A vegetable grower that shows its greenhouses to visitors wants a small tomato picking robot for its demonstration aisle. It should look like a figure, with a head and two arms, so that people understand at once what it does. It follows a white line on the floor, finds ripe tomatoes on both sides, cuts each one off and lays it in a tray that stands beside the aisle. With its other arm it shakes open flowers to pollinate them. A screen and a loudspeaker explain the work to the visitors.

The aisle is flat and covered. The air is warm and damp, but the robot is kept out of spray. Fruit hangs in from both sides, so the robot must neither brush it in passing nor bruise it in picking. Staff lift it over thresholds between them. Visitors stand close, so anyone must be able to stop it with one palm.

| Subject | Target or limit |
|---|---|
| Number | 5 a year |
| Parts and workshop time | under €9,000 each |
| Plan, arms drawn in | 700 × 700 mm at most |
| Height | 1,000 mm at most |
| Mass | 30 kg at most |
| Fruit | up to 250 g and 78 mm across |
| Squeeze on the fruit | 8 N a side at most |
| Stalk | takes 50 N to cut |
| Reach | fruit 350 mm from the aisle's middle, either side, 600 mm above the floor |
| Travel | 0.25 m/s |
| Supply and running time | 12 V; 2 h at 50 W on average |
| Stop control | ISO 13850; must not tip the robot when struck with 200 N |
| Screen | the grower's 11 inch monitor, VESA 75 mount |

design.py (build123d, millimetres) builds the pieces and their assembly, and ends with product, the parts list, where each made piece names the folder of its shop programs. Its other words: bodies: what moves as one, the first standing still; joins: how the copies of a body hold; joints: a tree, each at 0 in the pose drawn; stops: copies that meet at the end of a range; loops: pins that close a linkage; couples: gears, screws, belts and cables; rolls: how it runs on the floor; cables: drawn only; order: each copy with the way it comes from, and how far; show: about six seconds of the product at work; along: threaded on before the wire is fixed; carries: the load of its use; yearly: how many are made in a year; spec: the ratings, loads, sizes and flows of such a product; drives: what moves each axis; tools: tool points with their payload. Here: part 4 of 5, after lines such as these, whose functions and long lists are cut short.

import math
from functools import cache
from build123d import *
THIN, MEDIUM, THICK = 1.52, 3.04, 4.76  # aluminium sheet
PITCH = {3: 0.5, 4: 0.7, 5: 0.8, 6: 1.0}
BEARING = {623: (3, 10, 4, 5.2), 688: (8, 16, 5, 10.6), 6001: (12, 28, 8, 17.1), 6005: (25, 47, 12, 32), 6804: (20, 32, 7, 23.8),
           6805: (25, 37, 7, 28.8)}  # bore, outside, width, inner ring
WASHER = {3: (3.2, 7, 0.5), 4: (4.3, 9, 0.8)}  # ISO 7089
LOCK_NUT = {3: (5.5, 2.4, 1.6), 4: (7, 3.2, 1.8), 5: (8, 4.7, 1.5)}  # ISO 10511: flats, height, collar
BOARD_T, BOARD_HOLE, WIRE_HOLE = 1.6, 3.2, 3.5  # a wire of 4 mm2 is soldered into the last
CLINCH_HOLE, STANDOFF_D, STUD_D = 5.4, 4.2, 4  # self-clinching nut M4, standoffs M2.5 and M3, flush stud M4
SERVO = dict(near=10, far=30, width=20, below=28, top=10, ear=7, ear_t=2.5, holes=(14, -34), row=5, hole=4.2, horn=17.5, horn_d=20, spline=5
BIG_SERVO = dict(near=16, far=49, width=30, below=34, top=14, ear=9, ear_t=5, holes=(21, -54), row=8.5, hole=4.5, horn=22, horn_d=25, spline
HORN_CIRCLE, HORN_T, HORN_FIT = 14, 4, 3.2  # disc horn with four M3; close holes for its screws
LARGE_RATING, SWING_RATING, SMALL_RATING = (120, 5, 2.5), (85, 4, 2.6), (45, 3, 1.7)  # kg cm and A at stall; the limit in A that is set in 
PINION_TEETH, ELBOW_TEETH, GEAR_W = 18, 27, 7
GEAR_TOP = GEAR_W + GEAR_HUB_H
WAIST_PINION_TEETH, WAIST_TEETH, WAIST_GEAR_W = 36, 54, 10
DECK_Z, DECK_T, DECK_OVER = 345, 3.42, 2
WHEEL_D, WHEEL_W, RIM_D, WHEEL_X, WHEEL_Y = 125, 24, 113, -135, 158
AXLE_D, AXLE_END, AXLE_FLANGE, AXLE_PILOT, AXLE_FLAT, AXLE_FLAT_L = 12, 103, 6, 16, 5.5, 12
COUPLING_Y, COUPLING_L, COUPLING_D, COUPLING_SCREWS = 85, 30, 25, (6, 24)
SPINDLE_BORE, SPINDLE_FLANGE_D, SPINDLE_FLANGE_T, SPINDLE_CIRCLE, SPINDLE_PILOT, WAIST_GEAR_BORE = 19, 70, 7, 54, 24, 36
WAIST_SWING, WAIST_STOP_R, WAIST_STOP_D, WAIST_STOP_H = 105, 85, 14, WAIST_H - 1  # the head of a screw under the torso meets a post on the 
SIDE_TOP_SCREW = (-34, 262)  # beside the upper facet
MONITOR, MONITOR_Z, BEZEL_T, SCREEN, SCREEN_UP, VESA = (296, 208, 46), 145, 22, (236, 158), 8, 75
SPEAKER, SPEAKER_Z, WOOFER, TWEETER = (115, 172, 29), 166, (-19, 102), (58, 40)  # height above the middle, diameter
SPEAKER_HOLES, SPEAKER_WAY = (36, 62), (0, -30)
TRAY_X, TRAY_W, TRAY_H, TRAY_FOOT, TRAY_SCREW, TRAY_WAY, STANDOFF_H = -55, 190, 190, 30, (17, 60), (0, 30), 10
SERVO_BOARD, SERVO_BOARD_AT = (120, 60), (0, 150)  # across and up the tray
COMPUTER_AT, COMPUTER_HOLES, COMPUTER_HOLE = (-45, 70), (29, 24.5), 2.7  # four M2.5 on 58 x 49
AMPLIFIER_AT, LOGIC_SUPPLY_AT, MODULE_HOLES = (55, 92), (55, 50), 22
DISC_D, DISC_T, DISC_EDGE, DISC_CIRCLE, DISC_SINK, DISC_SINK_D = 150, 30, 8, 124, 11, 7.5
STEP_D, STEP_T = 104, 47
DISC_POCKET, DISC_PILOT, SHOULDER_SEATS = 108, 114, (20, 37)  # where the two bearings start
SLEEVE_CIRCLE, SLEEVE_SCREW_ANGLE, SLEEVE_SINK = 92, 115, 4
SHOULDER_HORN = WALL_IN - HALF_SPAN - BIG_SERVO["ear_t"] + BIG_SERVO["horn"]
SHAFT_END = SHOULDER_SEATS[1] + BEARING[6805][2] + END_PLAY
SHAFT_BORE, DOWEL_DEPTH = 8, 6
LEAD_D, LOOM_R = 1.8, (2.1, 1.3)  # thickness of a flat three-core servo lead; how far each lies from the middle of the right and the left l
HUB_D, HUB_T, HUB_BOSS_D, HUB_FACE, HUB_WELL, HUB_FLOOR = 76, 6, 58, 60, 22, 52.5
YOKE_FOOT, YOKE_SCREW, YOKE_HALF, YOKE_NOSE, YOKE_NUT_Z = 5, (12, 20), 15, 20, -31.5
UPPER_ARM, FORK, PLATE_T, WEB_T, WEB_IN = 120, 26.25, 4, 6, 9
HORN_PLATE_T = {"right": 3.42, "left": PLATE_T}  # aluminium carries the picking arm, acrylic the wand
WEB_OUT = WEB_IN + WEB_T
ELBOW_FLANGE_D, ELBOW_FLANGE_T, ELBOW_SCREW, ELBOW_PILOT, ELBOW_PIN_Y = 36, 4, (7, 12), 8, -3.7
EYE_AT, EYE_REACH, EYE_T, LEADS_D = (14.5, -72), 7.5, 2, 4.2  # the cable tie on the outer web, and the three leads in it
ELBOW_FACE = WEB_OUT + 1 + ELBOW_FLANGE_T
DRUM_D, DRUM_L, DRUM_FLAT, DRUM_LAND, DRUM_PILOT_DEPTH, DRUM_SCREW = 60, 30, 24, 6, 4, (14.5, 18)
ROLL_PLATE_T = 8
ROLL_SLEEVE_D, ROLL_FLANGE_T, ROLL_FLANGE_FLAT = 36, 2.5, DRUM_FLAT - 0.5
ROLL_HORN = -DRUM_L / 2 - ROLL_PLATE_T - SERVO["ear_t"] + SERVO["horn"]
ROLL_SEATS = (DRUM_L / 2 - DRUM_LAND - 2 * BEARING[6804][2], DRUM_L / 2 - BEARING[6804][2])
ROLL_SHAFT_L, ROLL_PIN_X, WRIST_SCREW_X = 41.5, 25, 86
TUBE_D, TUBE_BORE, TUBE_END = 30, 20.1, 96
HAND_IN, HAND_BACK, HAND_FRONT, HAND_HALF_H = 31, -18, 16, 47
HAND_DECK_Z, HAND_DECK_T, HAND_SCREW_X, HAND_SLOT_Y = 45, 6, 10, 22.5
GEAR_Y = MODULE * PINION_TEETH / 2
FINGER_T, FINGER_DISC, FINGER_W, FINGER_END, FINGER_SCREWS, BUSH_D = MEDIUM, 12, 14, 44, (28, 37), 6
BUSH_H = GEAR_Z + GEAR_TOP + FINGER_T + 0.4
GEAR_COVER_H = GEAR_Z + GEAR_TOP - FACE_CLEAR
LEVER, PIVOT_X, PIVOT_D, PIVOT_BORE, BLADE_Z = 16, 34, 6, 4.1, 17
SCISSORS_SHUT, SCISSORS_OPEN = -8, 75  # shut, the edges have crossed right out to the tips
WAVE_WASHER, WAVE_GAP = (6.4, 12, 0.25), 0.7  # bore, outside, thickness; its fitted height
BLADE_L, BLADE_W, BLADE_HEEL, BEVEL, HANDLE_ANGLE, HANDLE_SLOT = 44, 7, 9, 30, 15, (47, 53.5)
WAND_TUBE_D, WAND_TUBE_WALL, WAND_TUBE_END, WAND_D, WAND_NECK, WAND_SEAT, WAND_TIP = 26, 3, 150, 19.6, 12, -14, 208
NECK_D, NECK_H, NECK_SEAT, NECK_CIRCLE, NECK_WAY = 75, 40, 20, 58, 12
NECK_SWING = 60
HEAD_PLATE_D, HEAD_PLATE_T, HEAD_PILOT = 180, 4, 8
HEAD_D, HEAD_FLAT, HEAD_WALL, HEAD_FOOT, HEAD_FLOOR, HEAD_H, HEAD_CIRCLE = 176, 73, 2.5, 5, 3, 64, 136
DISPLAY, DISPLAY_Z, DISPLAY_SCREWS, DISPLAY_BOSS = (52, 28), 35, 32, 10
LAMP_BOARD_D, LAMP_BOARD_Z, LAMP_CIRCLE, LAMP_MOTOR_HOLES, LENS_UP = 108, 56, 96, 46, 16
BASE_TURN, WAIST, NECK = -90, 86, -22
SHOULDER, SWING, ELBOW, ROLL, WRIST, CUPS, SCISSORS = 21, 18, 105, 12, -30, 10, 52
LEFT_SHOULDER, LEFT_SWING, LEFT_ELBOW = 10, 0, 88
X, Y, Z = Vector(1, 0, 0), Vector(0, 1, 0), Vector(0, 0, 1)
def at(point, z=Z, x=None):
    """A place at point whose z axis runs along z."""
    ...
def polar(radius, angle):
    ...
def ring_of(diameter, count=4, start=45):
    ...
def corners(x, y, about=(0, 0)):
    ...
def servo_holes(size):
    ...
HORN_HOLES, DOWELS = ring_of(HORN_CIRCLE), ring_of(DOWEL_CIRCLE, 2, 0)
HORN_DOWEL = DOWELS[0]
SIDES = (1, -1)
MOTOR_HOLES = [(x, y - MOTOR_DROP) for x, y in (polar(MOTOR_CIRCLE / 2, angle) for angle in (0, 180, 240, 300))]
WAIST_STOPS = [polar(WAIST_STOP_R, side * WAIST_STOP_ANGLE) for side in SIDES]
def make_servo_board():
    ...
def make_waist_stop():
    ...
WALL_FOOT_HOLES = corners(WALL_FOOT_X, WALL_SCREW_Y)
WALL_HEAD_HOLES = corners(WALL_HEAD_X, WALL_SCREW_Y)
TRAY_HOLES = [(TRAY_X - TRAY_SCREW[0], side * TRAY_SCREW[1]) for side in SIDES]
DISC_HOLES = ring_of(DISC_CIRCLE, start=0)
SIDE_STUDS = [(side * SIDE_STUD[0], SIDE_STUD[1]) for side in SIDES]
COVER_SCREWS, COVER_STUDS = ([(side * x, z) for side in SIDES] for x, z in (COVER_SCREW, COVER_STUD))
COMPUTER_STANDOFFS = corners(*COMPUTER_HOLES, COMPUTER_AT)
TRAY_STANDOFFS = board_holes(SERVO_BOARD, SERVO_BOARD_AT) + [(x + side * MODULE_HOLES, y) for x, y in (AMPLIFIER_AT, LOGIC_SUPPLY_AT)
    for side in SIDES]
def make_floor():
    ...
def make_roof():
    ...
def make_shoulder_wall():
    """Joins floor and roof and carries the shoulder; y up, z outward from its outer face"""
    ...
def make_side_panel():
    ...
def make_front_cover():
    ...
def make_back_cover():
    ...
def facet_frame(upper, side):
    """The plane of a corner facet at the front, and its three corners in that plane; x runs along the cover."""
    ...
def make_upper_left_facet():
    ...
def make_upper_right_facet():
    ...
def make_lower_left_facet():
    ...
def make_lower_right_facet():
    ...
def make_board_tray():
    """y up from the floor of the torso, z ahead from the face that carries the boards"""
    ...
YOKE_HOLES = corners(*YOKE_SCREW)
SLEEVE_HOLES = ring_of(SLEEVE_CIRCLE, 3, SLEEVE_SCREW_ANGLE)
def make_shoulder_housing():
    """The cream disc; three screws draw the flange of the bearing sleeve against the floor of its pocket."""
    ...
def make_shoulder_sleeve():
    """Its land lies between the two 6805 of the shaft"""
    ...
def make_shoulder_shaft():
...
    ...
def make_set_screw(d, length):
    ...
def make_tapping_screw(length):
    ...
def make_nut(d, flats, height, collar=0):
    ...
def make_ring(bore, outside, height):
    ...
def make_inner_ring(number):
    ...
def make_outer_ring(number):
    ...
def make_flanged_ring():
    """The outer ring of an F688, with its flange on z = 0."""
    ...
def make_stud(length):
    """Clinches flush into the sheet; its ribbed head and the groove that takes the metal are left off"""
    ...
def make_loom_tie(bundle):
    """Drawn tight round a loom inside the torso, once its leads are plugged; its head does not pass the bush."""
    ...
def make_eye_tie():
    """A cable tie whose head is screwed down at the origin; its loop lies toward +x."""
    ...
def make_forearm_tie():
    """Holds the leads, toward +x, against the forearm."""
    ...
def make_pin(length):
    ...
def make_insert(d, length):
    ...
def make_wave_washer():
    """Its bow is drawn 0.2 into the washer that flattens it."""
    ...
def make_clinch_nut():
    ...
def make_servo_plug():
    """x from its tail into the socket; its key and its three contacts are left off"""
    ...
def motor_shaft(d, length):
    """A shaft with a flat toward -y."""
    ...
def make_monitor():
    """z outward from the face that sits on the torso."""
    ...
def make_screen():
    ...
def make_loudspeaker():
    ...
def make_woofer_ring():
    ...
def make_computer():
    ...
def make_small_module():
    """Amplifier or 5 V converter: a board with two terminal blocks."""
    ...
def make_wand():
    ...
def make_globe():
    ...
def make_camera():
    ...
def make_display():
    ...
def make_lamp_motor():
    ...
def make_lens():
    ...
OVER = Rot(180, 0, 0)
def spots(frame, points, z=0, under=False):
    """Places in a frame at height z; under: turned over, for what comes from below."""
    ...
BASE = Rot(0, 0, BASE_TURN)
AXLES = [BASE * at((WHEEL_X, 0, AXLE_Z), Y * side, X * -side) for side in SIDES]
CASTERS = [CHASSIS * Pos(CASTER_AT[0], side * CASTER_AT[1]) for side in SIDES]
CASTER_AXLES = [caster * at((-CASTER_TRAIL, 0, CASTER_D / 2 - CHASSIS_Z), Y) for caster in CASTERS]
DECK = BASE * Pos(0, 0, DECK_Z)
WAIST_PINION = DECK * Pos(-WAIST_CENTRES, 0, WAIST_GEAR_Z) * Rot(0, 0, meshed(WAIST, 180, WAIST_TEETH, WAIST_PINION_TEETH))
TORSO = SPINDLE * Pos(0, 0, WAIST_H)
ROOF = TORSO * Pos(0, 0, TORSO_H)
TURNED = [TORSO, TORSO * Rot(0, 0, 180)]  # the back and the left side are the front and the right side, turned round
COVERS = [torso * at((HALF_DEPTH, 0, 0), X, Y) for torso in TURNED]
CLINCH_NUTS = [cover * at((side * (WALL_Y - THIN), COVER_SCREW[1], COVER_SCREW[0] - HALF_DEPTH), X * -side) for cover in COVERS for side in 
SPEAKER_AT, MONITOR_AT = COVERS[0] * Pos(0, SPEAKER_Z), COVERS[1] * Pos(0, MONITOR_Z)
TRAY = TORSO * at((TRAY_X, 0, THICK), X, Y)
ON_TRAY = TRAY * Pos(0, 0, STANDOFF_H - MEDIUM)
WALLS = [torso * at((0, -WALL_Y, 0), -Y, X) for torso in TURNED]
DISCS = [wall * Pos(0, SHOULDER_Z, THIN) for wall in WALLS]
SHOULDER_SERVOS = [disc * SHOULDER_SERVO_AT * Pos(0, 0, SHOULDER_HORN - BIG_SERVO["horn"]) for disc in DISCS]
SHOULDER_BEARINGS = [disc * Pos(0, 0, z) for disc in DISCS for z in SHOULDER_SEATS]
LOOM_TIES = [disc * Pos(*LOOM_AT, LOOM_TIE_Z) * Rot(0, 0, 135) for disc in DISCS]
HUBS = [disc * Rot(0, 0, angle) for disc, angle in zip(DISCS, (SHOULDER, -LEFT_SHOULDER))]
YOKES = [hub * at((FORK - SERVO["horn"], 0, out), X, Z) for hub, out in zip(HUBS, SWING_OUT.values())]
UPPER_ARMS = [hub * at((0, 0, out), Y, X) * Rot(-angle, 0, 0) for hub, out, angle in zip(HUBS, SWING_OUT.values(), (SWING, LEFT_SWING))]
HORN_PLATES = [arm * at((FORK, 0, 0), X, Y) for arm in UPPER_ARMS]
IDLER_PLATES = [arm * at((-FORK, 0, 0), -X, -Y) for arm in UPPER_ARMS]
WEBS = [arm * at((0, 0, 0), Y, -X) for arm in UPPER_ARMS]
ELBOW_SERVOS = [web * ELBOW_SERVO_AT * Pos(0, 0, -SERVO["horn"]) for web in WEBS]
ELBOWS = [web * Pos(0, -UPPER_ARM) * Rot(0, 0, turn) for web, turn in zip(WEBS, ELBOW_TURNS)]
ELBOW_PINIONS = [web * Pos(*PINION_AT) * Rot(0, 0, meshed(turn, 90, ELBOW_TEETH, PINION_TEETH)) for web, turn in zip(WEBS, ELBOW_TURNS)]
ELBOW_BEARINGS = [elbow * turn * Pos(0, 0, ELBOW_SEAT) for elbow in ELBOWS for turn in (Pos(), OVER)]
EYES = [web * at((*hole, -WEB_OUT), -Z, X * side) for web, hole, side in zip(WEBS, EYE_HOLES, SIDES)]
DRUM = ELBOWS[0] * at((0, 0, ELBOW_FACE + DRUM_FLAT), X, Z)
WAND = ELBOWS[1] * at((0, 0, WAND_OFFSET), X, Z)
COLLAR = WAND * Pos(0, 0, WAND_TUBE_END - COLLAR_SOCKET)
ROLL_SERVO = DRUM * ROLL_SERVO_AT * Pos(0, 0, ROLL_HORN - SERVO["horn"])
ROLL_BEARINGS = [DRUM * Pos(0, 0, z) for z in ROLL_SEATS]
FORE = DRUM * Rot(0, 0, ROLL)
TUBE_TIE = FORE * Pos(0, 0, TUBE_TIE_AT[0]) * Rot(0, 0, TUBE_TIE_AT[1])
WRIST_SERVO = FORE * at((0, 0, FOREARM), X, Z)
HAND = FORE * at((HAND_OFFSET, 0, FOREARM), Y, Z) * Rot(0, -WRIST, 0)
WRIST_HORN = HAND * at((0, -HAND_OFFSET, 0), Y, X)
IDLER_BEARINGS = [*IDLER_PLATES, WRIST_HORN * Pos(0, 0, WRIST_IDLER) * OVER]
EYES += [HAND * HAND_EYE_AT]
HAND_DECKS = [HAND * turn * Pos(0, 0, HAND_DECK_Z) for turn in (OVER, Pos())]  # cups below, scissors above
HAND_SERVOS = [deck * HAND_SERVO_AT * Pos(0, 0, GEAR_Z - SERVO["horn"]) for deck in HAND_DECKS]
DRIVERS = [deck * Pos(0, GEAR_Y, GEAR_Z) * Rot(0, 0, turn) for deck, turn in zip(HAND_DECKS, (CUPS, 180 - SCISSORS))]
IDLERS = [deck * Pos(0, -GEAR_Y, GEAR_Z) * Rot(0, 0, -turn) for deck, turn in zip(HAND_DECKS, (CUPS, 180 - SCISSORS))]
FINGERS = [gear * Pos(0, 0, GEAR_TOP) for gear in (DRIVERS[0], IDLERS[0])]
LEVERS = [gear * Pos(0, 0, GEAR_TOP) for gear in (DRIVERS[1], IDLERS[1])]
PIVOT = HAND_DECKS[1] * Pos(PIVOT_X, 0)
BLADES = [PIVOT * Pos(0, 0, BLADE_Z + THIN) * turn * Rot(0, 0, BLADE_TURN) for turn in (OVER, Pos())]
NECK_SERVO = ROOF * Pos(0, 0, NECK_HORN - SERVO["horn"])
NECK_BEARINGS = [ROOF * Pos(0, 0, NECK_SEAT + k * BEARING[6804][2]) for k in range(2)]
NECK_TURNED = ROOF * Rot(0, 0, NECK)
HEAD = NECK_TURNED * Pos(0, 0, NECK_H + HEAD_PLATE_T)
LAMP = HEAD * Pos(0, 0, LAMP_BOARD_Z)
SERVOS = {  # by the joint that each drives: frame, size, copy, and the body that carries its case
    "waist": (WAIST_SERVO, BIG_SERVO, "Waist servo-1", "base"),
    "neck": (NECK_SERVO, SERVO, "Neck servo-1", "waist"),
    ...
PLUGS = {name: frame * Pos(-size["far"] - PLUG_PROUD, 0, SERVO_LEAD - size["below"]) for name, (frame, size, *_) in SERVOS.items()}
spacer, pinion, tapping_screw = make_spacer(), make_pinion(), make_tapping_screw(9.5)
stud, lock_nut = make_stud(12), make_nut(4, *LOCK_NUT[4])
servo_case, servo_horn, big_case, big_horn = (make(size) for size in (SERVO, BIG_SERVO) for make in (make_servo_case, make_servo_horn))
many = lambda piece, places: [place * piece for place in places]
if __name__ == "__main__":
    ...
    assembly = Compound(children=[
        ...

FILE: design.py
        *many(make_waist_stop(), spots(DECK, WAIST_STOPS)),  # Waist stop
        *many(make_socket_screw(6, 16), spots(DECK, WAIST_STOPS, -DECK_T, True)),  # Waist stop screw
        # torso
        TORSO * make_floor(),  # Floor-1
        *many(make_socket_screw(5, 10), spots(TORSO, ring_of(SPINDLE_CIRCLE, start=0), THICK)),  # Floor screw
        TORSO * Pos(WAIST_STOP_R, 0) * OVER * make_socket_screw(6, 8),  # Floor stop screw-1
        *many(make_shoulder_wall(), WALLS),  # Shoulder wall
        *many(make_socket_screw(4, 10), spots(TORSO, WALL_FOOT_HOLES, 2 * THICK)),  # Wall screw
        *many(make_side_panel(), WALLS),  # Side panel
        *many(stud, [p for wall in WALLS for p in spots(wall, SIDE_STUDS, THIN, True)]),  # Side stud
        *many(lock_nut, [p for wall in WALLS for p in spots(wall, SIDE_STUDS, -THICK, True)]),  # Side nut
        *many(make_stud(8), [p for wall in WALLS for p in spots(wall, COVER_STUDS, THIN, True)]),  # Cover stud
        *many(make_button_screw(4, 6), [p for wall in WALLS for p in spots(wall, COVER_SCREWS, THIN)]),  # Side screw
        *many(make_button_screw(3, 6), [wall * Pos(*SIDE_TOP_SCREW, THIN) for wall in WALLS]),  # Side top screw
        ROOF * make_roof(),  # Roof-1
        *many(make_sunk_screw(4, 10), spots(ROOF, WALL_HEAD_HOLES)),  # Roof screw
        COVERS[0] * make_front_cover(),  # Front cover-1
        COVERS[1] * make_back_cover(),  # Back cover-1
        *many(make_clinch_nut(), CLINCH_NUTS),  # Cover nut
        *many(make_upper_left_facet(), [torso * facet_frame(True, 1)[0].location for torso in TURNED]),  # Upper left facet
        *many(make_upper_right_facet(), [torso * facet_frame(True, -1)[0].location for torso in TURNED]),  # Upper right facet
        *many(make_lower_left_facet(), [torso * facet_frame(False, 1)[0].location for torso in TURNED]),  # Lower left facet
        *many(make_lower_right_facet(), [torso * facet_frame(False, -1)[0].location for torso in TURNED]),  # Lower right facet
        SPEAKER_AT * make_loudspeaker(),  # Loudspeaker-1
        SPEAKER_AT * Pos(0, WOOFER[0], SPEAKER[2] - 3) * make_woofer_ring(),  # Woofer ring-1
        *many(make_button_screw(4, 10), spots(SPEAKER_AT, corners(*SPEAKER_HOLES), -THIN, True)),  # Loudspeaker screw
        MONITOR_AT * make_monitor(),  # Monitor-1
        MONITOR_AT * make_screen(),  # Screen-1
        *many(make_button_screw(4, 10), spots(MONITOR_AT, corners(VESA / 2, VESA / 2), -THIN, True)),  # Monitor screw
        TRAY * make_board_tray(),  # Board tray-1
        *many(make_button_screw(4, 8), spots(TORSO, TRAY_HOLES, THICK + MEDIUM)),  # Tray screw
        *many(make_ring(3, STANDOFF_D, STANDOFF_H), spots(TRAY, TRAY_STANDOFFS, -MEDIUM)),  # Standoff
        *many(make_ring(2.5, STANDOFF_D, STANDOFF_H), spots(TRAY, COMPUTER_STANDOFFS, -MEDIUM)),  # Computer standoff
        ON_TRAY * Pos(*SERVO_BOARD_AT) * make_servo_board(),  # Servo board-1
        ON_TRAY * Pos(*COMPUTER_AT) * make_computer(),  # Computer-1
        ON_TRAY * Pos(*AMPLIFIER_AT) * make_small_module(),  # Amplifier-1
        ON_TRAY * Pos(*LOGIC_SUPPLY_AT) * make_small_module(),  # Logic converter-1
        *many(make_button_screw(3, 6), spots(ON_TRAY, TRAY_STANDOFFS, BOARD_T)),  # Tray board screw
        *many(make_button_screw(2.5, 6), spots(ON_TRAY, COMPUTER_STANDOFFS, BOARD_T)),  # Computer screw
        # shoulders: the right one, then the left one
        *many(make_shoulder_housing(), DISCS),  # Shoulder housing
        *many(make_socket_screw(4, 25), [p for disc in DISCS for p in spots(disc, DISC_HOLES, DISC_T - DISC_SINK)]),  # Housing screw
        *many(make_shoulder_sleeve(), DISCS),  # Shoulder sleeve
        *many(make_socket_screw(4, 30), [p for disc in DISCS for p in spots(disc, SLEEVE_HOLES, STEP_T - SLEEVE_SINK)]),  # Sleeve screw
        *many(make_outer_ring(6805), SHOULDER_BEARINGS),  # Shoulder bearing
        *many(make_inner_ring(6805), SHOULDER_BEARINGS),  # Shoulder bearing inner
        LOOM_TIES[0] * make_loom_tie(2 * LOOM_R[0] + LEAD_D),  # Right loom tie-1
        LOOM_TIES[1] * make_loom_tie(2 * LOOM_R[1] + LEAD_D),  # Left loom tie-1
        *many(big_case, SHOULDER_SERVOS),  # Shoulder servo
        *many(big_horn, [hub * Pos(0, 0, SHOULDER_HORN - BIG_SERVO["horn"]) for hub in HUBS]),  # Shoulder servo horn
        *many(make_ring(*WASHER[4]), [p for servo in SHOULDER_SERVOS for p in spots(servo, servo_holes(BIG_SERVO), 0, True)]),  # Shoulder servo washer
        *many(make_socket_screw(4, 10), [p for servo in SHOULDER_SERVOS for p in spots(servo, servo_holes(BIG_SERVO), -WASHER[4][2], True)]),  # Shoulder servo screw
        *many(make_shoulder_shaft(), HUBS),  # Shoulder shaft
        *many(make_shoulder_spacer(), [hub * Pos(0, 0, SHOULDER_SEATS[0] + BEARING[6805][2]) for hub in HUBS]),  # Shoulder spacer

        *many(make_pin(12), [p for hub in HUBS for p in spots(hub, DOWELS, SHAFT_END - DOWEL_DEPTH + 0.5)]),  # Hub dowel
        *many(make_pin(10), [p for hub in HUBS for p in spots(hub, [HORN_DOWEL], SHOULDER_HORN + DOWEL_DEPTH - 0.5, True)]),  # Horn dowel
        *many(make_shoulder_hub(), HUBS),  # Shoulder hub
        *many(make_socket_screw(3, 45), [p for hub in HUBS for p in spots(hub, HORN_HOLES, HUB_FLOOR)]),  # Hub screw
        YOKES[0] * make_right_yoke(),  # Right yoke-1
        YOKES[1] * make_left_yoke(),  # Left yoke-1
        *many(make_socket_screw(3, 12), [p for hub in HUBS for p in spots(hub, YOKE_HOLES, HUB_FACE + YOKE_FOOT)]),  # Yoke screw
        *many(make_nut(3, 5.5, 2.4), [yoke_at * Pos(0, 0, YOKE_NUT_Z) for yoke_at in (*YOKES, WRIST_SERVO)]),  # Idler nut
        *many(servo_case, YOKES),  # Swing servo
        *many(servo_horn, [plate * Pos(0, 0, -SERVO["horn"]) for plate in HORN_PLATES]),  # Swing servo horn
        *many(tapping_screw, [p for yoke_at in YOKES for p in spots(yoke_at, servo_holes(SERVO), SERVO["ear_t"])]),  # Swing servo screw
        # upper arms
        HORN_PLATES[0] * make_right_horn_plate(),  # Right horn plate-1
        IDLER_PLATES[0] * make_right_idler_plate(),  # Right idler plate-1
        HORN_PLATES[1] * make_left_horn_plate(),  # Left horn plate-1
        IDLER_PLATES[1] * make_left_idler_plate(),  # Left idler plate-1
        *many(make_ring(*WASHER[3]), spots(HORN_PLATES[1], HORN_HOLES, PLATE_T)),  # Swing horn washer
        *many(make_button_screw(3, 8), spots(HORN_PLATES[0], HORN_HOLES, HORN_PLATE_T["right"]) + spots(HORN_PLATES[1], HORN_HOLES, PLATE_T + WASHER[3][2])),  # Swing horn screw
        *many(make_outer_ring(623), IDLER_BEARINGS),  # Idler bearing
        *many(make_inner_ring(623), IDLER_BEARINGS),  # Idler bearing inner
        *many(make_socket_screw(3, 10), [place * Pos(0, 0, BEARING[623][2]) for place in IDLER_BEARINGS]),  # Idler screw
        *many(make_outer_web(), [web * Pos(0, 0, -WEB_OUT) for web in WEBS]),  # Outer web
        *many(make_inner_web(), [web * Pos(0, 0, WEB_IN) for web in WEBS]),  # Inner web
        *many(make_button_screw(3, 10), [p for horn, idler, t in zip(HORN_PLATES, IDLER_PLATES, HORN_PLATE_T.values()) for p in spots(horn, WEB_SCREW_HOLES, t) + spots(idler, WEB_SCREW_HOLES, PLATE_T)]),  # Web screw
        *many(servo_case, ELBOW_SERVOS),  # Elbow servo
        *many(servo_horn, [place * Pos(0, 0, -SERVO["horn"]) for place in ELBOW_PINIONS]),  # Elbow servo horn
        *many(make_socket_screw(3, 10), [p for servo in ELBOW_SERVOS for p in spots(servo, servo_holes(SERVO), 0, True)]),  # Elbow servo screw
        *many(make_eye_tie(), EYES),  # Eye tie
        *many(make_button_screw(3, 8), [eye * Pos(0, 0, EYE_T) for eye in EYES]),  # Eye screw
        *many(pinion, ELBOW_PINIONS + DRIVERS),  # Pinion
        *many(make_socket_screw(3, 12), [p for place in ELBOW_PINIONS for p in spots(place, HORN_HOLES, GEAR_TOP)]),  # Pinion screw
        *many(make_flanged_ring(), ELBOW_BEARINGS),  # Elbow bearing
        *many(make_inner_ring(688), ELBOW_BEARINGS),  # Elbow bearing inner
        *many(make_elbow_shaft(), ELBOWS),  # Elbow shaft
        *many(make_elbow_gear(), ELBOWS),  # Elbow gear
        *many(make_pin(16), [elbow * at((0, -8, ELBOW_PIN_Y), Y) for elbow in ELBOWS]),  # Elbow pin
        *many(make_sunk_screw(3, 10), [p for elbow in ELBOWS for p in spots(elbow, ELBOW_HOLES, ELBOW_FACE - ELBOW_FLANGE_T, True)]),  # Elbow flange screw
        # forearm
        DRUM * make_roll_drum(),  # Roll drum-1
        *many(make_insert(3, 6), spots(ELBOWS[0], ELBOW_HOLES, ELBOW_FACE, True) + spots(DRUM, DRUM_HOLES, ROLL_FLANGE_T - DRUM_L / 2, True)),  # Drum insert
        DRUM * make_roll_sleeve(),  # Roll sleeve-1
        *many(make_outer_ring(6804), ROLL_BEARINGS),  # Roll bearing
        *many(make_inner_ring(6804), ROLL_BEARINGS),  # Roll bearing inner
        DRUM * Pos(0, 0, -DRUM_L / 2 - ROLL_PLATE_T) * make_roll_plate(),  # Roll plate-1
        *many(make_socket_screw(3, 16), spots(DRUM, DRUM_HOLES, -DRUM_L / 2 - ROLL_PLATE_T, True)),  # Roll plate screw
        ROLL_SERVO * servo_case,  # Roll servo-1
        FORE * Pos(0, 0, ROLL_HORN - SERVO["horn"]) * servo_horn,  # Roll servo horn-1
        *many(make_socket_screw(3, 10), spots(ROLL_SERVO, servo_holes(SERVO), 0, True)),  # Roll servo screw
        FORE * make_roll_shaft(),  # Roll shaft-1
        FORE * Pos(0, 0, ROLL_SEATS[1] - DRUM_LAND) * make_roll_spacer(),  # Roll spacer-1
        *many(make_socket_screw(3, 45), spots(FORE, HORN_HOLES, ROLL_HORN + ROLL_SHAFT_L)),  # Roll shaft screw
        FORE * make_forearm_tube(),  # Forearm tube-1
        FORE * at((0, -TUBE_D / 2, ROLL_PIN_X), Y) * make_pin(TUBE_D),  # Forearm pin-1
        *many(make_tapping_screw(13), [FORE * at((0, side * TUBE_D / 2, WRIST_SCREW_X), Y * side) for side in SIDES]),  # Forearm screw
        TUBE_TIE * make_forearm_tie(),  # Forearm tie-1
        WRIST_SERVO * make_wrist_housing(),  # Wrist housing-1
        WRIST_SERVO * servo_case,  # Wrist servo-1
        WRIST_HORN * servo_horn,  # Wrist servo horn-1
        *many(tapping_screw, spots(WRIST_SERVO, servo_holes(SERVO), SERVO["ear_t"])),  # Wrist servo screw
        # hand
        HAND * make_hand_frame(),  # Hand frame-1
        EYES[2] * Pos(0, 0, -THIN) * OVER * make_nut(3, *LOCK_NUT[3]),  # Eye nut-1
        WRIST_HORN * make_wrist_fork(),  # Wrist fork-1
        *many(make_socket_screw(3, 8), spots(WRIST_HORN, HORN_HOLES, SERVO["horn"] + MEDIUM + THIN)),  # Wrist horn screw
        HAND_DECKS[0] * make_cup_deck(),  # Cup deck-1
        HAND_DECKS[1] * make_scissor_deck(),  # Scissor deck-1
        *many(make_button_screw(3, 8), [HAND * at((x, side * (HAND_IN + THIN), z), Y * side) for side in SIDES for x, z in corners(HAND_SCREW_X, HAND_DECK_Z - HAND_DECK_T / 2)]),  # Hand deck screw
        *many(servo_case, HAND_SERVOS),  # Hand servo
        *many(servo_horn, [gear * Pos(0, 0, -SERVO["horn"]) for gear in DRIVERS]),  # Hand servo horn
        *many(spacer, [p for servo in HAND_SERVOS + [NECK_SERVO] for p in spots(servo, servo_holes(SERVO), SERVO["ear_t"])]),  # Servo spacer
        *many(make_socket_screw(3, 16), [p for servo in HAND_SERVOS for p in spots(servo, servo_holes(SERVO), 0, True)]),  # Hand servo screw
        *many(make_idler_bush(), [deck * Pos(0, -GEAR_Y) for deck in HAND_DECKS]),  # Idler bush
        *many(make_idler_gear(), [gear * Rot(0, 0, 90) for gear in IDLERS]),  # Idler gear
        *many(make_gear_cover(), HAND_DECKS),  # Gear cover
        *many(make_button_screw(3, 16), [p for deck in HAND_DECKS for p in spots(deck, GEAR_COVER_HOLES, GEAR_COVER_H)]),  # Gear cover screw
        *many(make_ring(*WASHER[3]), [deck * Pos(0, -GEAR_Y, BUSH_H) for deck in HAND_DECKS]),  # Bush washer
        *many(make_button_screw(3, 20), [deck * Pos(0, -GEAR_Y, BUSH_H + WASHER[3][2]) for deck in HAND_DECKS]),  # Bush screw
        *many(make_button_screw(3, 16), [p for gear in DRIVERS for p in spots(gear, HORN_HOLES, GEAR_TOP + FINGER_T)]),  # Driver gear screw
        *many(make_button_screw(3, 8), [p for gear in IDLERS for p in spots(gear, HORN_HOLES, GEAR_TOP + FINGER_T)]),  # Idler gear screw
        *many(make_finger(), FINGERS),  # Finger
        HAND * Pos(0, -GEAR_Y) * Rot(0, 0, -CUPS) * make_right_cup(),  # Right cup-1
        HAND * Pos(0, GEAR_Y) * Rot(0, 0, CUPS) * make_left_cup(),  # Left cup-1
        *many(tapping_screw, [finger * Pos(x, 0, FINGER_T) for finger in FINGERS for x in FINGER_SCREWS]),  # Cup screw
        *many(make_scissor_lever(), LEVERS),  # Scissor lever
        *many(make_pin(14), [lever * Pos(LEVER, 0) for lever in LEVERS]),  # Lever pin
        PIVOT * make_pivot_post(),  # Pivot post-1
        *many(make_blade(), BLADES),  # Blade
        PIVOT * Pos(0, 0, BLADE_Z + 2 * THIN) * make_wave_washer(),  # Wave washer-1
        PIVOT * Pos(0, 0, BLADE_Z + 2 * THIN + WAVE_GAP) * make_ring(*WASHER[4]),  # Pivot washer-1
        PIVOT * Pos(0, 0, BLADE_Z + 2 * THIN + WAVE_GAP + WASHER[4][2]) * make_button_screw(4, 35),  # Pivot screw-1
        PIVOT * Pos(0, 0, -HAND_DECK_T) * OVER * lock_nut,  # Pivot nut-1
        # wand
        WAND * make_wand_holder(),  # Wand holder-1
        *many(make_insert(3, 6), spots(ELBOWS[1], ELBOW_HOLES, ELBOW_FACE, True)),  # Holder insert
        WAND * Pos(0, 0, WAND_SEAT) * make_wand_tube(),  # Wand tube-1
        WAND * HOLDER_SCREW_AT * Pos(0, 0, -0.2) * make_insert(4, 5),  # Tube insert-1
        WAND * HOLDER_SCREW_AT * make_set_screw(4, 6),  # Tube screw-1
        WAND * make_wand(),  # Wand-1
        COLLAR * make_wand_collar(),  # Wand collar-1
        COLLAR * COLLAR_SCREW_AT * make_set_screw(4, 10),  # Collar screw-1
        # neck and head
        ROOF * make_neck(),  # Neck-1
        *many(make_socket_screw(4, 16), spots(ROOF, ring_of(NECK_CIRCLE), -THICK, True)),  # Neck screw
        *many(make_outer_ring(6804), NECK_BEARINGS),  # Neck bearing
        *many(make_inner_ring(6804), NECK_BEARINGS),  # Neck bearing inner
        NECK_SERVO * servo_case,  # Neck servo-1
        NECK_SERVO * Rot(0, 0, NECK) * servo_horn,  # Neck servo horn-1
        *many(make_socket_screw(3, 14), spots(NECK_SERVO, servo_holes(SERVO), 0, True)),  # Neck servo screw
        NECK_TURNED * make_neck_spindle(),  # Neck spindle-1
        NECK_TURNED * Pos(0, 0, NECK_H) * make_head_plate(),  # Head plate-1
        *many(make_socket_screw(3, 45), spots(HEAD, HORN_HOLES)),  # Head plate screw
        HEAD * make_head_housing(),  # Head housing-1
        *many(make_insert(3, 6), spots(HEAD, ring_of(HEAD_CIRCLE), 0, True)),  # Head insert
        *many(make_button_screw(3, 10), spots(HEAD, ring_of(HEAD_CIRCLE), -HEAD_PLATE_T, True)),  # Head housing screw
        HEAD * CAMERA_AT * make_camera(),  # Camera-1
        HEAD * CAMERA_AT * CAMERA_SCREW_AT * Pos(0, 0, -0.2) * make_insert(4, 5),  # Camera insert-1
        HEAD * CAMERA_AT * CAMERA_SCREW_AT * make_set_screw(4, 6),  # Camera screw-1
        HEAD * DISPLAY_AT * make_display(),  # Display-1
        *many(make_insert(3, 6), spots(HEAD * DISPLAY_AT, ring_of(2 * DISPLAY_SCREWS, 2, 0), -DISPLAY_BOSS, True)),  # Display insert
        *many(make_button_screw(3, 6), spots(HEAD * DISPLAY_AT, ring_of(2 * DISPLAY_SCREWS, 2, 0), -DISPLAY_BOSS - BOARD_T, True)),  # Display screw
        LAMP * make_lamp_board(),  # Lamp board-1
        *many(tapping_screw, spots(LAMP, LAMP_HOLES, BOARD_T)),  # Lamp board screw
        LAMP * make_lamp_motor(),  # Lamp motor-1
        LAMP * motor_shaft(4, LENS_UP + 9),  # Lamp motor shaft-1
        *many(make_button_screw(3, 6), spots(LAMP, LAMP_MOTOR_SCREWS, BOARD_T)),  # Lamp motor screw
        LAMP * Pos(0, 0, LENS_UP) * make_lens(),  # Lens-1
        HEAD * Pos(0, 0, HEAD_H) * make_globe(),  # Globe-1
        *many(tapping_screw, [HEAD * place for place in GLOBE_SCREWS_AT]),  # Globe screw
        # leads
        *many(make_servo_plug(), PLUGS.values()),  # Servo plug
    ])


# ======== The product
def point(frame, x=0, y=0, z=0):
    return [round(v, 3) for v in (frame * Pos(x, y, z)).position]


def way(frame, direction=Z):
    return [round(v, 6) for v in (frame * Pos(direction)).position - frame.position]


def some(name, count=1, lot=0):
    """The names of count copies of a piece; lot 1 gives the next so many."""
    return [f"{name}-{lot * count + k + 1}" for k in range(count)]


def each(*names, lot=0):
    return [f"{name}-{lot + 1}" for name in names]


def picked(name, *numbers):
    return [f"{name}-{number}" for number in numbers]


def put(copies, frame=BASE, direction=Z, travel=60):
    return {"put": [copies] if isinstance(copies, str) else copies, "from": way(frame, direction), "travel": travel}


def tied(copy):
    return {"put": [copy], "in_place": "tied"}


def group(name, first, *steps):
    return {"group": name, "steps": [{"put": [first] if isinstance(first, str) else first}, *steps]}


def bearing(name, number):
    return [f"{name}-{number}", f"{name} inner-{number}"]


def servo(name, number=1):
    return [f"{name}-{number}", f"{name} horn-{number}"]


def hinge(name, on, frame, direction=Z, span=None, pose=0, **more):
    """A joint that moves the body of the same name; span is counted from its rest position, pose is where it stands."""
    limits = {"range": [round(end - pose, 1) for end in span]} if span else {}
    return {"name": name, "type": "hinge", "on": on, "moves": name, "at": point(frame), "axis": way(frame, direction), **limits, **more}


def made(material, finish, *names):
    return {name: {"folder": name.lower().replace(" ", "_"), "material": material, "finish": finish} for name in names}


def standard(designation, *names, finish="zinc steel"):
    return {name: {"bought": designation, "finish": finish} for name in names}


def unit(designation, name, finish, grams, material="ABS", threads=None):
    return {name: {"bought": designation, "finish": finish, "material": material, "grams": grams, **({"threads": threads} if threads else {})}}


def tapped(d, points, start, end, pitch=None, male=False):
    return [{"male": male, "d": d, "pitch": pitch or PITCH[d], "from": [x, y, start], "to": [x, y, end]} for x, y in points]


def servos(kind, rating, size, grams, *names):
    designation = "{} serial bus servo 12 V {} kg cm 360 deg, {} A stall, current limit set to {} A".format(kind, *rating)
    horn_threads = tapped(3, HORN_HOLES, size["horn"], size["horn"] - HORN_T)
    return {key: entry for name in names
            for key, entry in {**unit(designation, name, "black plastic", grams),
                               **unit(designation, f"{name} horn", "aluminium", 6, BAR, horn_threads)}.items()}


def ball_bearings(number, *names):
    return standard(f"BEARING {number}", *names, *[f"{name} inner" for name in names], finish="steel")


SHEET, BAR, ACETAL, NYLON, BRASS = "aluminium 5052-H32", "aluminium 6061-T6", "acetal (POM)", "PA6", "brass C360"
CREAM, WHITE, GREY = "#ece6c4 plastic", "#f2f1ea plastic", "#c4c7d2 paint"
WHEEL_MOTOR = "DC gear motor 37 mm 12 V 100:1, 1 N m rated, 3 N m stall at 3 A, with Hall encoder"
CASTER, LAMP_MOTOR = "spring-loaded swivel castor 75 mm with plate, 10 N/mm, 12 mm of travel", "flat DC gear motor 12 V 0.5 W 10 rpm"
ELBOW_BEARING = "flanged ball bearing F688 2RS 8 x 16 x 5"
MONITOR_UNIT, SPEAKER_UNIT = "LCD monitor 11 inch 12 V 9 W, VESA 75", "flat two-way loudspeaker 4 ohm 10 W"

pieces = {
    **made(SHEET, "aluminium", "Chassis", "Motor bracket", "Sensor bracket", "Battery tray", "Battery strap", "Skirt stay", "Floor", "Shoulder wall",
           "Board tray", "Hand frame", "Servo bridge"),
    **made(SHEET, "#ece6c4 paint", "Finger", "Scissor lever", "Wrist fork"),
    **made(BAR, "#ece6c4 paint", "Shoulder hub", "Roll sleeve"),
    **made(SHEET, "#0b0b0d paint", "Front skirt", "Rear skirt", "Service panel"),
    **made(SHEET, "#f4f4f6 paint", "Deck", "Roof", "Right horn plate"),
    **made(SHEET, "#f3eeea paint", "Upper left facet", "Upper right facet", "Lower left facet", "Lower right facet"),
    **made(SHEET, GREY, "Side panel", "Front cover", "Back cover"),
    **made(BAR, "aluminium", "Post", "Bearing block", "Waist housing", "Waist spindle", "Servo pillar", "Shoulder shaft", "Elbow shaft",
           "Roll shaft", "Neck spindle", "Shoulder sleeve", "Waist stop", "Axle spacer", "Shoulder spacer", "Roll spacer"),
    **made("stainless steel 303", "stainless steel", "Axle"),
    **made("stainless steel 420", "stainless steel", "Blade"),
    **made(BRASS, "brass", "Idler bush", "Pivot post"),
    **{name: {"folder": "spacer", "material": BRASS, "finish": "brass"} for name in ("Board spacer", "Servo spacer")},
    **made(NYLON, CREAM, "Shoulder housing", "Roll drum"),
    **made("acrylic", CREAM, "Wand collar"),
    **made(NYLON, WHITE, "Wheel"),
    **made(ACETAL, "black plastic", "Hub cap", "Waist gear", "Tail skid"),
    **made(BAR, "aluminium", "Waist pinion", "Pinion", "Elbow gear", "Idler gear"),  # hard anodised, and greased
    **made(ACETAL, WHITE, "Outer web", "Inner web", "Neck", "Head plate"),  # a UV-stabilised grade, as in the next line
    **made(ACETAL, CREAM, "Cup deck", "Scissor deck"),
    **made("acrylic", WHITE, "Right idler plate"),
    **made("acrylic", "clear", "Left horn plate", "Left idler plate", "Roll plate", "Forearm tube", "Wand tube"),
    **made("acrylic", "chrome", "Plinth plate"),  # sheet that is sold mirrored, not plated
    **made("PA12", CREAM, "Right yoke", "Left yoke", "Wrist housing", "Right cup", "Left cup", "Wand holder", "Gear cover"),
    **made("PA12", "#b9bdc8 plastic", "Head housing"),
    **made("PA12", "black plastic", "Waist guard", "Line hood", "Skirt pull"),
    **made("PA12", "#e6c21e plastic", "Stop pod"),  # yellow behind the red button, ISO 13850
    **made("foam", "black rubber", "Battery pad"),
    **made("FR4", "green", "Power board", "Drive board", "Line board", "Servo board", "Lamp board"),
    **servos("large steel gear", LARGE_RATING, BIG_SERVO, 170, "Waist servo", "Shoulder servo"),
    **servos("standard brushless, alloy case,", SWING_RATING, SERVO, 85, "Swing servo"),
    **servos("standard steel gear", SMALL_RATING, SERVO, 60, "Elbow servo", "Roll servo", "Wrist servo", "Hand servo", "Neck servo"),
    **unit(WHEEL_MOTOR, "Wheel motor", "steel", 205, "mild steel S235", tapped(3, MOTOR_HOLES, 0, -6)),
    **unit(WHEEL_MOTOR, "Wheel motor shaft", "steel", 6, "steel C45"),
    **unit("jaw coupling 25 x 30, bores 6 and 12", "Coupling", "aluminium", 30, BAR,
           [{"male": False, "d": 4, "pitch": PITCH[4], "from": [0, -COUPLING_D / 2, z], "to": [0, -bore / 2, z]}
            for z, bore in zip(COUPLING_SCREWS, (6, AXLE_D))]),
    **unit("solid tyre 125 x 24 with an inner rib", "Tyre", "black rubber", 60, "rubber"),
    **unit(CASTER, "Caster plate", "zinc steel", 95, "mild steel S235"),
    **unit(CASTER, "Caster fork", "zinc steel", 170, "mild steel S235"),
    **unit(CASTER, "Caster wheel", "grey plastic", 90, "PP"),
    **unit("sealed lead battery 12 V 12 Ah", "Battery", "black plastic", 3700),
    **unit("fully insulated crimp terminal, receptacle 6.3 x 0.8 for 4 mm2", "Battery terminal", "#e6c21e plastic", 2, BRASS),
    **unit("covered fuse holder 44 x 18 x 28 with a blade fuse of 40 A, 32 V", "Main fuse holder", "black plastic", 25, NYLON),
    **unit("crimp ring terminal M4 for 4 mm2", "Bond lug", "zinc steel", 2, "copper"),
    **unit("three-pin plug of a servo lead, 3 A", "Servo plug", "white plastic", 0.3, NYLON),
    **unit("step-down converter 12 V to 5 V 3 A", "Logic converter", "#1d4f9c plastic", 18),
    **unit("audio amplifier module 12 V 10 W", "Amplifier", "#1d4f9c plastic", 18),
    **unit("single-board computer 85 x 56, 5 V 7 W", "Computer", "#1f7a3a plastic", 60),
    **unit("infrared range sensor 5 V, 10 to 80 cm", "Range sensor", "black plastic", 5),
    **unit("emergency stop button 22 mm, head 30, latching, normally closed, 3 A", "Stop button", "#c8201a plastic", 45,
           threads=tapped(22, [(0, 0)], 0, -16, 1.5, True)),
    **unit("panel nut M22x1.5", "Stop button nut", "black plastic", 3, "PA6", tapped(22, [(0, 0)], 0, 4, 1.5)),
    **unit("push button 16 mm, normally open, 3 A", "Start button", "#1f8a3a plastic", 12, threads=tapped(16, [(0, 0)], 0, -12, 1, True)),
    **unit("panel nut M16x1", "Start button nut", "chrome", 3, BRASS, tapped(16, [(0, 0)], 0, 3, 1)),
    **unit("toggle switch 12 V 50 A", "Main switch", "chrome", 25, threads=tapped(12, [(0, 0)], 0, 11, 0.75, True)),
    **unit("panel nut M12x0.75", "Main switch nut", "chrome", 2, BRASS, tapped(12, [(0, 0)], 0, 2.5, 0.75)),
    **unit(MONITOR_UNIT, "Monitor", "#d6d2c6 plastic", 950, threads=tapped(4, corners(VESA / 2, VESA / 2), 0, 10)),
    **unit(MONITOR_UNIT, "Screen", "#0c0f12 plastic", 350, "PC"),
    **unit(SPEAKER_UNIT, "Loudspeaker", "#121214 plastic", 490, threads=tapped(4, corners(*SPEAKER_HOLES), 0, 10)),
    **unit(SPEAKER_UNIT, "Woofer ring", "chrome", 6),
    **unit("vibrating pollinator wand 5 V 1 W", "Wand", "#3f86d6 plastic", 55),
    **unit("faceted globe 180 mm of a party lamp", "Globe", "#cfc3ee plastic", 125, "PS"),
    **unit("textured lens 98 mm of a party lamp", "Lens", "clear", 35, "PS"),
    **unit(LAMP_MOTOR, "Lamp motor", "zinc steel", 55, "mild steel S235", tapped(3, LAMP_MOTOR_SCREWS, 0, -5)),
    **unit(LAMP_MOTOR, "Lamp motor shaft", "steel", 3, "steel C45"),
    **unit("USB barrel camera 5 V 1 W with M12 lens", "Camera", "#18181c plastic", 60),
    **unit("four digit LED display module 5 V 0.3 W", "Display", "#1c0d12 plastic", 18),
    **unit("nylon snap bush for a 14 mm hole", "Small cable bush", "black plastic", 0.5, NYLON),
    **unit("nylon snap bush for a 19 mm hole", "Spindle bush", "black plastic", 0.7, NYLON),
    **unit("nylon snap bush for a 22 mm hole", "Large cable bush", "black plastic", 0.8, NYLON),
    **unit("nylon snap bush for a 32 mm hole", "Monitor bush", "black plastic", 1.2, NYLON),
    **unit("cable tie 120 x 4.8", "Right loom tie", "white plastic", 0.7, NYLON),
    **unit("cable tie 120 x 4.8", "Left loom tie", "white plastic", 0.7, NYLON),
    **unit("cable tie 150 x 3.6", "Forearm tie", "white plastic", 0.6, NYLON),
    **unit("cable tie 100 x 3.6 with a screw eye", "Eye tie", "white plastic", 0.5, NYLON),
    "Waist circlip": {"bought": "circlip DIN 471 25 x 1.2", "material": "spring steel", "finish": "blackened steel", "grams": 2, "flexible": True},
    "Wave washer": {"bought": "curved spring washer 6.4 x 12 x 0.25, 1.3 high when free, 25 N at 0.7", "material": "stainless spring steel 301",
                    "finish": "stainless steel", "grams": 0.1, "flexible": True},
    **ball_bearings(6001, "Axle bearing"),
    **ball_bearings(6005, "Upper waist bearing"),
    **ball_bearings(6805, "Lower waist bearing", "Shoulder bearing"),
    **ball_bearings(6804, "Roll bearing", "Neck bearing"),
    **unit(ELBOW_BEARING, "Elbow bearing", "steel", 3, "bearing steel 100Cr6"),
    **unit(ELBOW_BEARING, "Elbow bearing inner", "steel", 1.4, "bearing steel 100Cr6"),
    **ball_bearings(623, "Idler bearing"),
    **standard("JACK 5.5x2.1", "Charging socket", finish="black plastic"),
    **standard("ISO4035 M8x1", "Charging socket nut"),
    **standard("DIN6799 9", "Axle clip"),
    **standard("ISO4032 M3", "Idler nut"),
    **standard("INSERT M3x6", "Holder insert", "Display insert", "Head insert", "Drum insert", finish="brass"),
    **standard("INSERT M4x5", "Camera insert", "Tube insert", finish="brass"),
    **standard("CLINCH M4", "Cover nut"),
    **standard("STANDOFF M2.5x10", "Computer standoff"),
    **standard("STANDOFF M3x10", "Standoff"),
    **standard("STUD M4x12", "Deck stud", finish="#f4f4f6 paint"),
    **standard("STUD M4x12", "Strap stud"),
    **standard("STUD M4x12", "Side stud", finish=GREY),
    **standard("STUD M4x8", "Cover stud", finish=GREY),
    **standard("ISO2338 3x10", "Horn dowel"),
    **standard("ISO2338 3x12", "Hub dowel"),
    **standard("ISO2338 3x14", "Lever pin"),
    **standard("ISO2338 3x16", "Elbow pin"),
    **standard("ISO2338 3x30", "Forearm pin"),
    **standard("ISO7089 M3", "Bush washer", "Swing horn washer"),
    **standard("ISO7089 M4", "Pivot washer", "Shoulder servo washer"),
    **standard("ISO10511 M3", "Line board nut", "Eye nut"),
    **standard("ISO10511 M4", "Pivot nut", "Stay nut", "Waist servo nut", "Side nut", "Strap nut"),
    **standard("ISO7040 M5", "Caster nut"),
    **standard("TAPPING 2.9x9.5", "Swing servo screw", "Wrist servo screw", "Cup screw", "Lamp board screw", "Globe screw", "Pull screw"),
    **standard("TAPPING 2.9x13", "Forearm screw", "Pod screw"),
    # The screws of horns, gears, idlers, couplings, motors and wheels have a polyamide locking patch, DIN 267-28
    **standard("ISO4026 M4x6", "Coupling screw", "Camera screw", "Tube screw"),
    **standard("ISO4026 M4x10", "Collar screw"),
    **standard("ISO10642 M3x10", "Elbow flange screw"),
    **standard("ISO10642 M4x10", "Roof screw", finish="#f4f4f6 paint"),
    **standard("ISO7380 M2.5x6", "Computer screw"),
    **standard("ISO7380 M3x5", "Skirt screw", finish="blackened steel"),
    **standard("ISO7380 M3x6", "Tray board screw", "Lamp motor screw", "Display screw", "Range sensor screw", "Side top screw"),
    **standard("ISO7380 M3x8", "Swing horn screw", "Hand deck screw", "Idler gear screw", "Guard screw", "Eye screw"),
    **standard("ISO7380 M3x10", "Web screw", "Head housing screw"),
    **standard("ISO7380 M3x16", "Driver gear screw", "Gear cover screw"),
    **standard("ISO7380 M3x20", "Line board screw", "Bush screw"),
    **standard("ISO7380 M4x6", "Side screw", finish=GREY),
    **standard("ISO7380 M4x8", "Sensor bracket screw", "Tray screw"),
    **standard("ISO7380 M4x10", "Loudspeaker screw", "Monitor screw"),
    **standard("ISO7380 M4x16", "Waist gear screw"),
    **standard("ISO7380 M4x35", "Pivot screw"),
    **standard("ISO4762 M3x8", "Motor screw", "Wrist horn screw"),
    **standard("ISO4762 M3x10", "Idler screw", "Roll servo screw", "Elbow servo screw"),
    **standard("ISO4762 M3x12", "Yoke screw", "Pinion screw"),
    **standard("ISO4762 M3x14", "Base board screw", "Waist pinion screw", "Neck servo screw"),
    **standard("ISO4762 M3x16", "Hand servo screw", "Roll plate screw"),
    **standard("ISO4762 M3x45", "Hub screw", "Roll shaft screw", "Head plate screw"),
    **standard("ISO4762 M4x8", "Motor bracket screw", "Strap screw", "Panel screw", "Stay screw", "Bond screw"),
    **standard("ISO4762 M4x10", "Shoulder servo screw", "Wall screw", "Bridge foot screw"),
    **standard("ISO4762 M4x12", "Bridge screw"),
    **standard("ISO4762 M4x16", "Neck screw"),
    **standard("ISO4762 M4x25", "Wheel screw", "Housing screw"),
    **standard("ISO4762 M4x30", "Sleeve screw", finish="blackened steel"),
    **standard("ISO4762 M4x50", "Waist servo screw"),
    **standard("ISO4762 M5x10", "Waist housing screw", "Floor screw"),
    **standard("ISO4762 M5x16", "Block screw", "Caster screw"),
    **standard("ISO4762 M6x8", "Floor stop screw"),
    **standard("ISO4762 M6x16", "Post screw", "Waist stop screw"),
    **standard("ISO4762 M6x20", "Skid screw"),
}

FACETS = ("Upper left facet", "Upper right facet", "Lower left facet", "Lower right facet")
COVER_FACETS = [each(*FACETS, lot=k) for k in range(2)]
PLUG_OF = dict(zip(SERVOS, some("Servo plug", len(SERVOS))))
WHEEL_SIDES, ARM_SIDES, HAND_ENDS = ("left", "right"), ("right", "left"), ("cup", "scissor")

bodies = {"base": ["Chassis-1"]}
for k, side in enumerate(WHEEL_SIDES):
    bodies[f"{side} wheel"] = each("Axle", "Axle spacer", "Axle clip", "Wheel", "Tyre", "Hub cap", "Coupling", "Wheel motor shaft",
                                   lot=k) + some("Axle bearing inner", 2, k) + some("Wheel screw", 4, k) + some("Coupling screw", 2, k)
    bodies[f"{side} caster"] = each("Caster fork", lot=k)
    bodies[f"{side} caster wheel"] = each("Caster wheel", lot=k)
bodies["waist pinion"] = each("Waist pinion", "Waist servo horn") + some("Waist pinion screw", 4)
bodies["waist"] = [
    *each("Waist spindle", "Waist circlip", "Waist gear", "Upper waist bearing inner", "Lower waist bearing inner", "Floor", "Roof", "Front cover",
          "Back cover", "Loudspeaker", "Woofer ring", "Monitor", "Screen", "Monitor bush", "Floor stop screw", "Board tray", "Servo board",
          "Computer", "Amplifier", "Logic converter", "Neck", "Neck servo", "Right loom tie", "Left loom tie"),
    *[copy for name in ("Shoulder wall", "Side panel", *FACETS, "Side top screw", "Tray screw", "Shoulder housing", "Shoulder sleeve",
                        "Shoulder servo", "Neck bearing", "Spindle bush") for copy in some(name, 2)],
    *[copy for name in ("Waist gear screw", "Floor screw", "Wall screw", "Roof screw", "Cover nut", "Loudspeaker screw", "Monitor screw",
                        "Shoulder bearing", "Neck screw", "Neck servo screw", "Side screw", "Side stud", "Side nut", "Cover stud",
                        "Computer standoff", "Computer screw") for copy in some(name, 4)],
    *[copy for name in ("Housing screw", "Shoulder servo washer", "Shoulder servo screw", "Standoff", "Tray board screw") for copy in some(name, 8)],
    *some("Sleeve screw", 6),
    *some("Servo spacer", 4, 2),
    *picked("Small cable bush", 2, 3, 4, 5, 6), "Large cable bush-3"]
bodies["neck"] = [*each("Neck spindle", "Neck servo horn", "Head plate", "Head housing", "Camera", "Camera insert", "Camera screw", "Display",
                        "Lamp board", "Lamp motor", "Globe"), *some("Neck bearing inner", 2), *some("Head plate screw", 4),
                  *some("Head insert", 4), *some("Head housing screw", 4), *some("Display insert", 2), *some("Display screw", 2),
                  *some("Lamp board screw", 3), *some("Lamp motor screw", 2), *some("Globe screw", 4)]
bodies["lens"] = each("Lens", "Lamp motor shaft")
for k, side in enumerate(ARM_SIDES):
    bodies[f"{side} shoulder"] = [f"{side.title()} yoke-1",
                                  *each("Shoulder shaft", "Shoulder hub", "Shoulder servo horn", "Swing servo", "Idler bearing inner", "Idler screw",
                                        "Idler nut", "Shoulder spacer", lot=k), *some("Shoulder bearing inner", 2, k),
                                  *some("Hub dowel", 2, k), *each("Horn dowel", lot=k), *some("Hub screw", 4, k), *some("Yoke screw", 4, k),
                                  *some("Swing servo screw", 4, k)]
    bodies[f"{side} swing"] = [*each(f"{side.title()} horn plate", f"{side.title()} idler plate"),
                               *each("Swing servo horn", "Idler bearing", "Outer web", "Inner web", "Elbow servo", "Eye tie", "Eye screw", lot=k),
                               *some("Elbow bearing", 2, k),
                               *some("Swing horn screw", 4, k), *some("Web screw", 8, k), *some("Elbow servo screw", 4, k)]
    bodies[f"{side} pinion"] = each("Pinion", "Elbow servo horn", lot=k) + some("Pinion screw", 4, k)
    bodies[f"{side} elbow"] = each("Elbow shaft", "Elbow gear", "Elbow pin", lot=k) + some("Elbow bearing inner", 2, k) + some("Elbow flange screw",
        4, k)
bodies["left swing"] += some("Swing horn washer", 4)
bodies["left elbow"] += [*each("Wand holder", "Wand tube", "Wand", "Wand collar", "Collar screw", "Tube insert", "Tube screw"),
                         *some("Holder insert", 4)]
bodies["right elbow"] += [*each("Roll drum", "Roll sleeve", "Roll plate", "Roll servo"), *some("Roll bearing", 2), *some("Drum insert", 8),
                          *some("Roll plate screw", 4), *some("Roll servo screw", 4)]
bodies["forearm"] = [*each("Roll shaft", "Roll spacer", "Roll servo horn", "Forearm tube", "Forearm pin", "Forearm tie", "Wrist housing", "Wrist servo"),
                     *each("Idler bearing inner", "Idler screw", "Idler nut", lot=2), *some("Roll bearing inner", 2), *some("Roll shaft screw", 4),
                     *some("Forearm screw", 2), *some("Wrist servo screw", 4)]

bodies["wrist"] = [*each("Hand frame", "Wrist fork", "Wrist servo horn", "Cup deck", "Scissor deck", "Pivot post", "Wave washer", "Pivot washer",
                         "Pivot screw", "Pivot nut"), "Idler bearing-3", *some("Wrist horn screw", 4), *some("Hand deck screw", 8),
                   *some("Servo spacer", 8), *some("Hand servo screw", 8), *some("Gear cover screw", 4), "Eye tie-3", "Eye screw-3", "Eye nut-1",
                   *[copy for name in ("Hand servo", "Idler bush", "Bush washer", "Bush screw", "Gear cover") for copy in some(name, 2)]]
bodies["cups"] = ["Pinion-3", "Hand servo horn-1", "Finger-1", "Right cup-1", *some("Driver gear screw", 4), *some("Cup screw", 2)]
bodies["left cup"] = ["Idler gear-1", "Finger-2", "Left cup-1", *some("Idler gear screw", 4), *some("Cup screw", 2, 1)]
bodies["scissors"] = ["Pinion-4", "Hand servo horn-2", "Scissor lever-1", "Lever pin-1", *some("Driver gear screw", 4, 1)]
bodies["right lever"] = ["Idler gear-2", "Scissor lever-2", "Lever pin-2", *some("Idler gear screw", 4, 1)]
bodies["lower blade"], bodies["upper blade"] = ["Blade-1"], ["Blade-2"]
for name, (*_, body) in SERVOS.items():
    bodies[body].append(PLUG_OF[name])

# Some poses inside these ranges bring hand or wand onto the deck or the torso; the controller keeps out of them.
joints = [
    *[hinge(f"{side} wheel", "base", axle * Pos(0, 0, WHEEL_Y), Z * sign) for side, axle, sign in zip(WHEEL_SIDES, AXLES, SIDES)],
    *[hinge(f"{side} caster", "base", caster) for side, caster in zip(WHEEL_SIDES, CASTERS)],
    *[hinge(f"{side} caster wheel", f"{side} caster", axle) for side, axle in zip(WHEEL_SIDES, CASTER_AXLES)],
    hinge("waist", "base", TORSO, span=(-WAIST_SWING, WAIST_SWING), pose=WAIST),
    hinge("waist pinion", "base", WAIST_PINION),
    hinge("neck", "waist", HEAD, span=(-NECK_SWING, NECK_SWING), pose=NECK),
    hinge("lens", "neck", LAMP),
    hinge("right shoulder", "waist", DISCS[0], span=(-60, 120), pose=SHOULDER),
    hinge("right swing", "right shoulder", UPPER_ARMS[0], -X, (0, 90), SWING),
    hinge("right elbow", "right swing", ELBOWS[0], -Z, (0, 130), ELBOW),
    hinge("right pinion", "right swing", ELBOW_PINIONS[0], -Z),
    hinge("forearm", "right elbow", DRUM, span=(-90, 90), pose=ROLL),
    hinge("wrist", "forearm", WRIST_SERVO, -Z, (-80, 80), WRIST),
    hinge("cups", "wrist", DRIVERS[0], span=(0, 35), pose=CUPS),
    hinge("left cup", "wrist", IDLERS[0]),
    hinge("scissors", "wrist", DRIVERS[1], -Z, (SCISSORS_SHUT, SCISSORS_OPEN), SCISSORS),
    hinge("right lever", "wrist", IDLERS[1], -Z),
    hinge("lower blade", "wrist", PIVOT),
    hinge("upper blade", "wrist", PIVOT),
    hinge("left shoulder", "waist", DISCS[1], -Z, (-30, 90), LEFT_SHOULDER),
    hinge("left swing", "left shoulder", UPPER_ARMS[1], -X, (0, 90), LEFT_SWING),
    hinge("left elbow", "left swing", ELBOWS[1], span=(0, 120), pose=LEFT_ELBOW),
    hinge("left pinion", "left swing", ELBOW_PINIONS[1]),
]
# The waist servo turns 315 of its 360 degrees between these, and takes its zero from one of them.
stops = [{"joint": "waist", "at": side * WAIST_SWING - WAIST, "between": ["Floor stop screw-1", post]}
         for side, post in zip(SIDES, some("Waist stop", 2))]
couples = [
    {"follows": "waist pinion", "drive": "waist", "ratio": -WAIST_TEETH / WAIST_PINION_TEETH, "between": ["Waist pinion-1", "Waist gear-1"]},
    *[{"follows": f"{side} pinion", "drive": f"{side} elbow", "ratio": -ELBOW_TEETH / PINION_TEETH, "between": each("Pinion", "Elbow gear", lot=k)}
      for k, side in enumerate(ARM_SIDES)],
    {"follows": "left cup", "drive": "cups", "ratio": -1, "between": ["Idler gear-1", "Pinion-3"]},
    {"follows": "right lever", "drive": "scissors", "ratio": -1, "between": ["Idler gear-2", "Pinion-4"]},
]
loops = [{"type": "slot", "between": [blade_body, lever_body], "at": point(lever, LEVER, 0, 5), "axis": way(PIVOT),
          "along": way(blade, Vector(polar(1, HANDLE_ANGLE)))}
         for blade_body, lever_body, blade, lever in zip(("lower blade", "upper blade"), ("scissors", "right lever"), BLADES, LEVERS)]
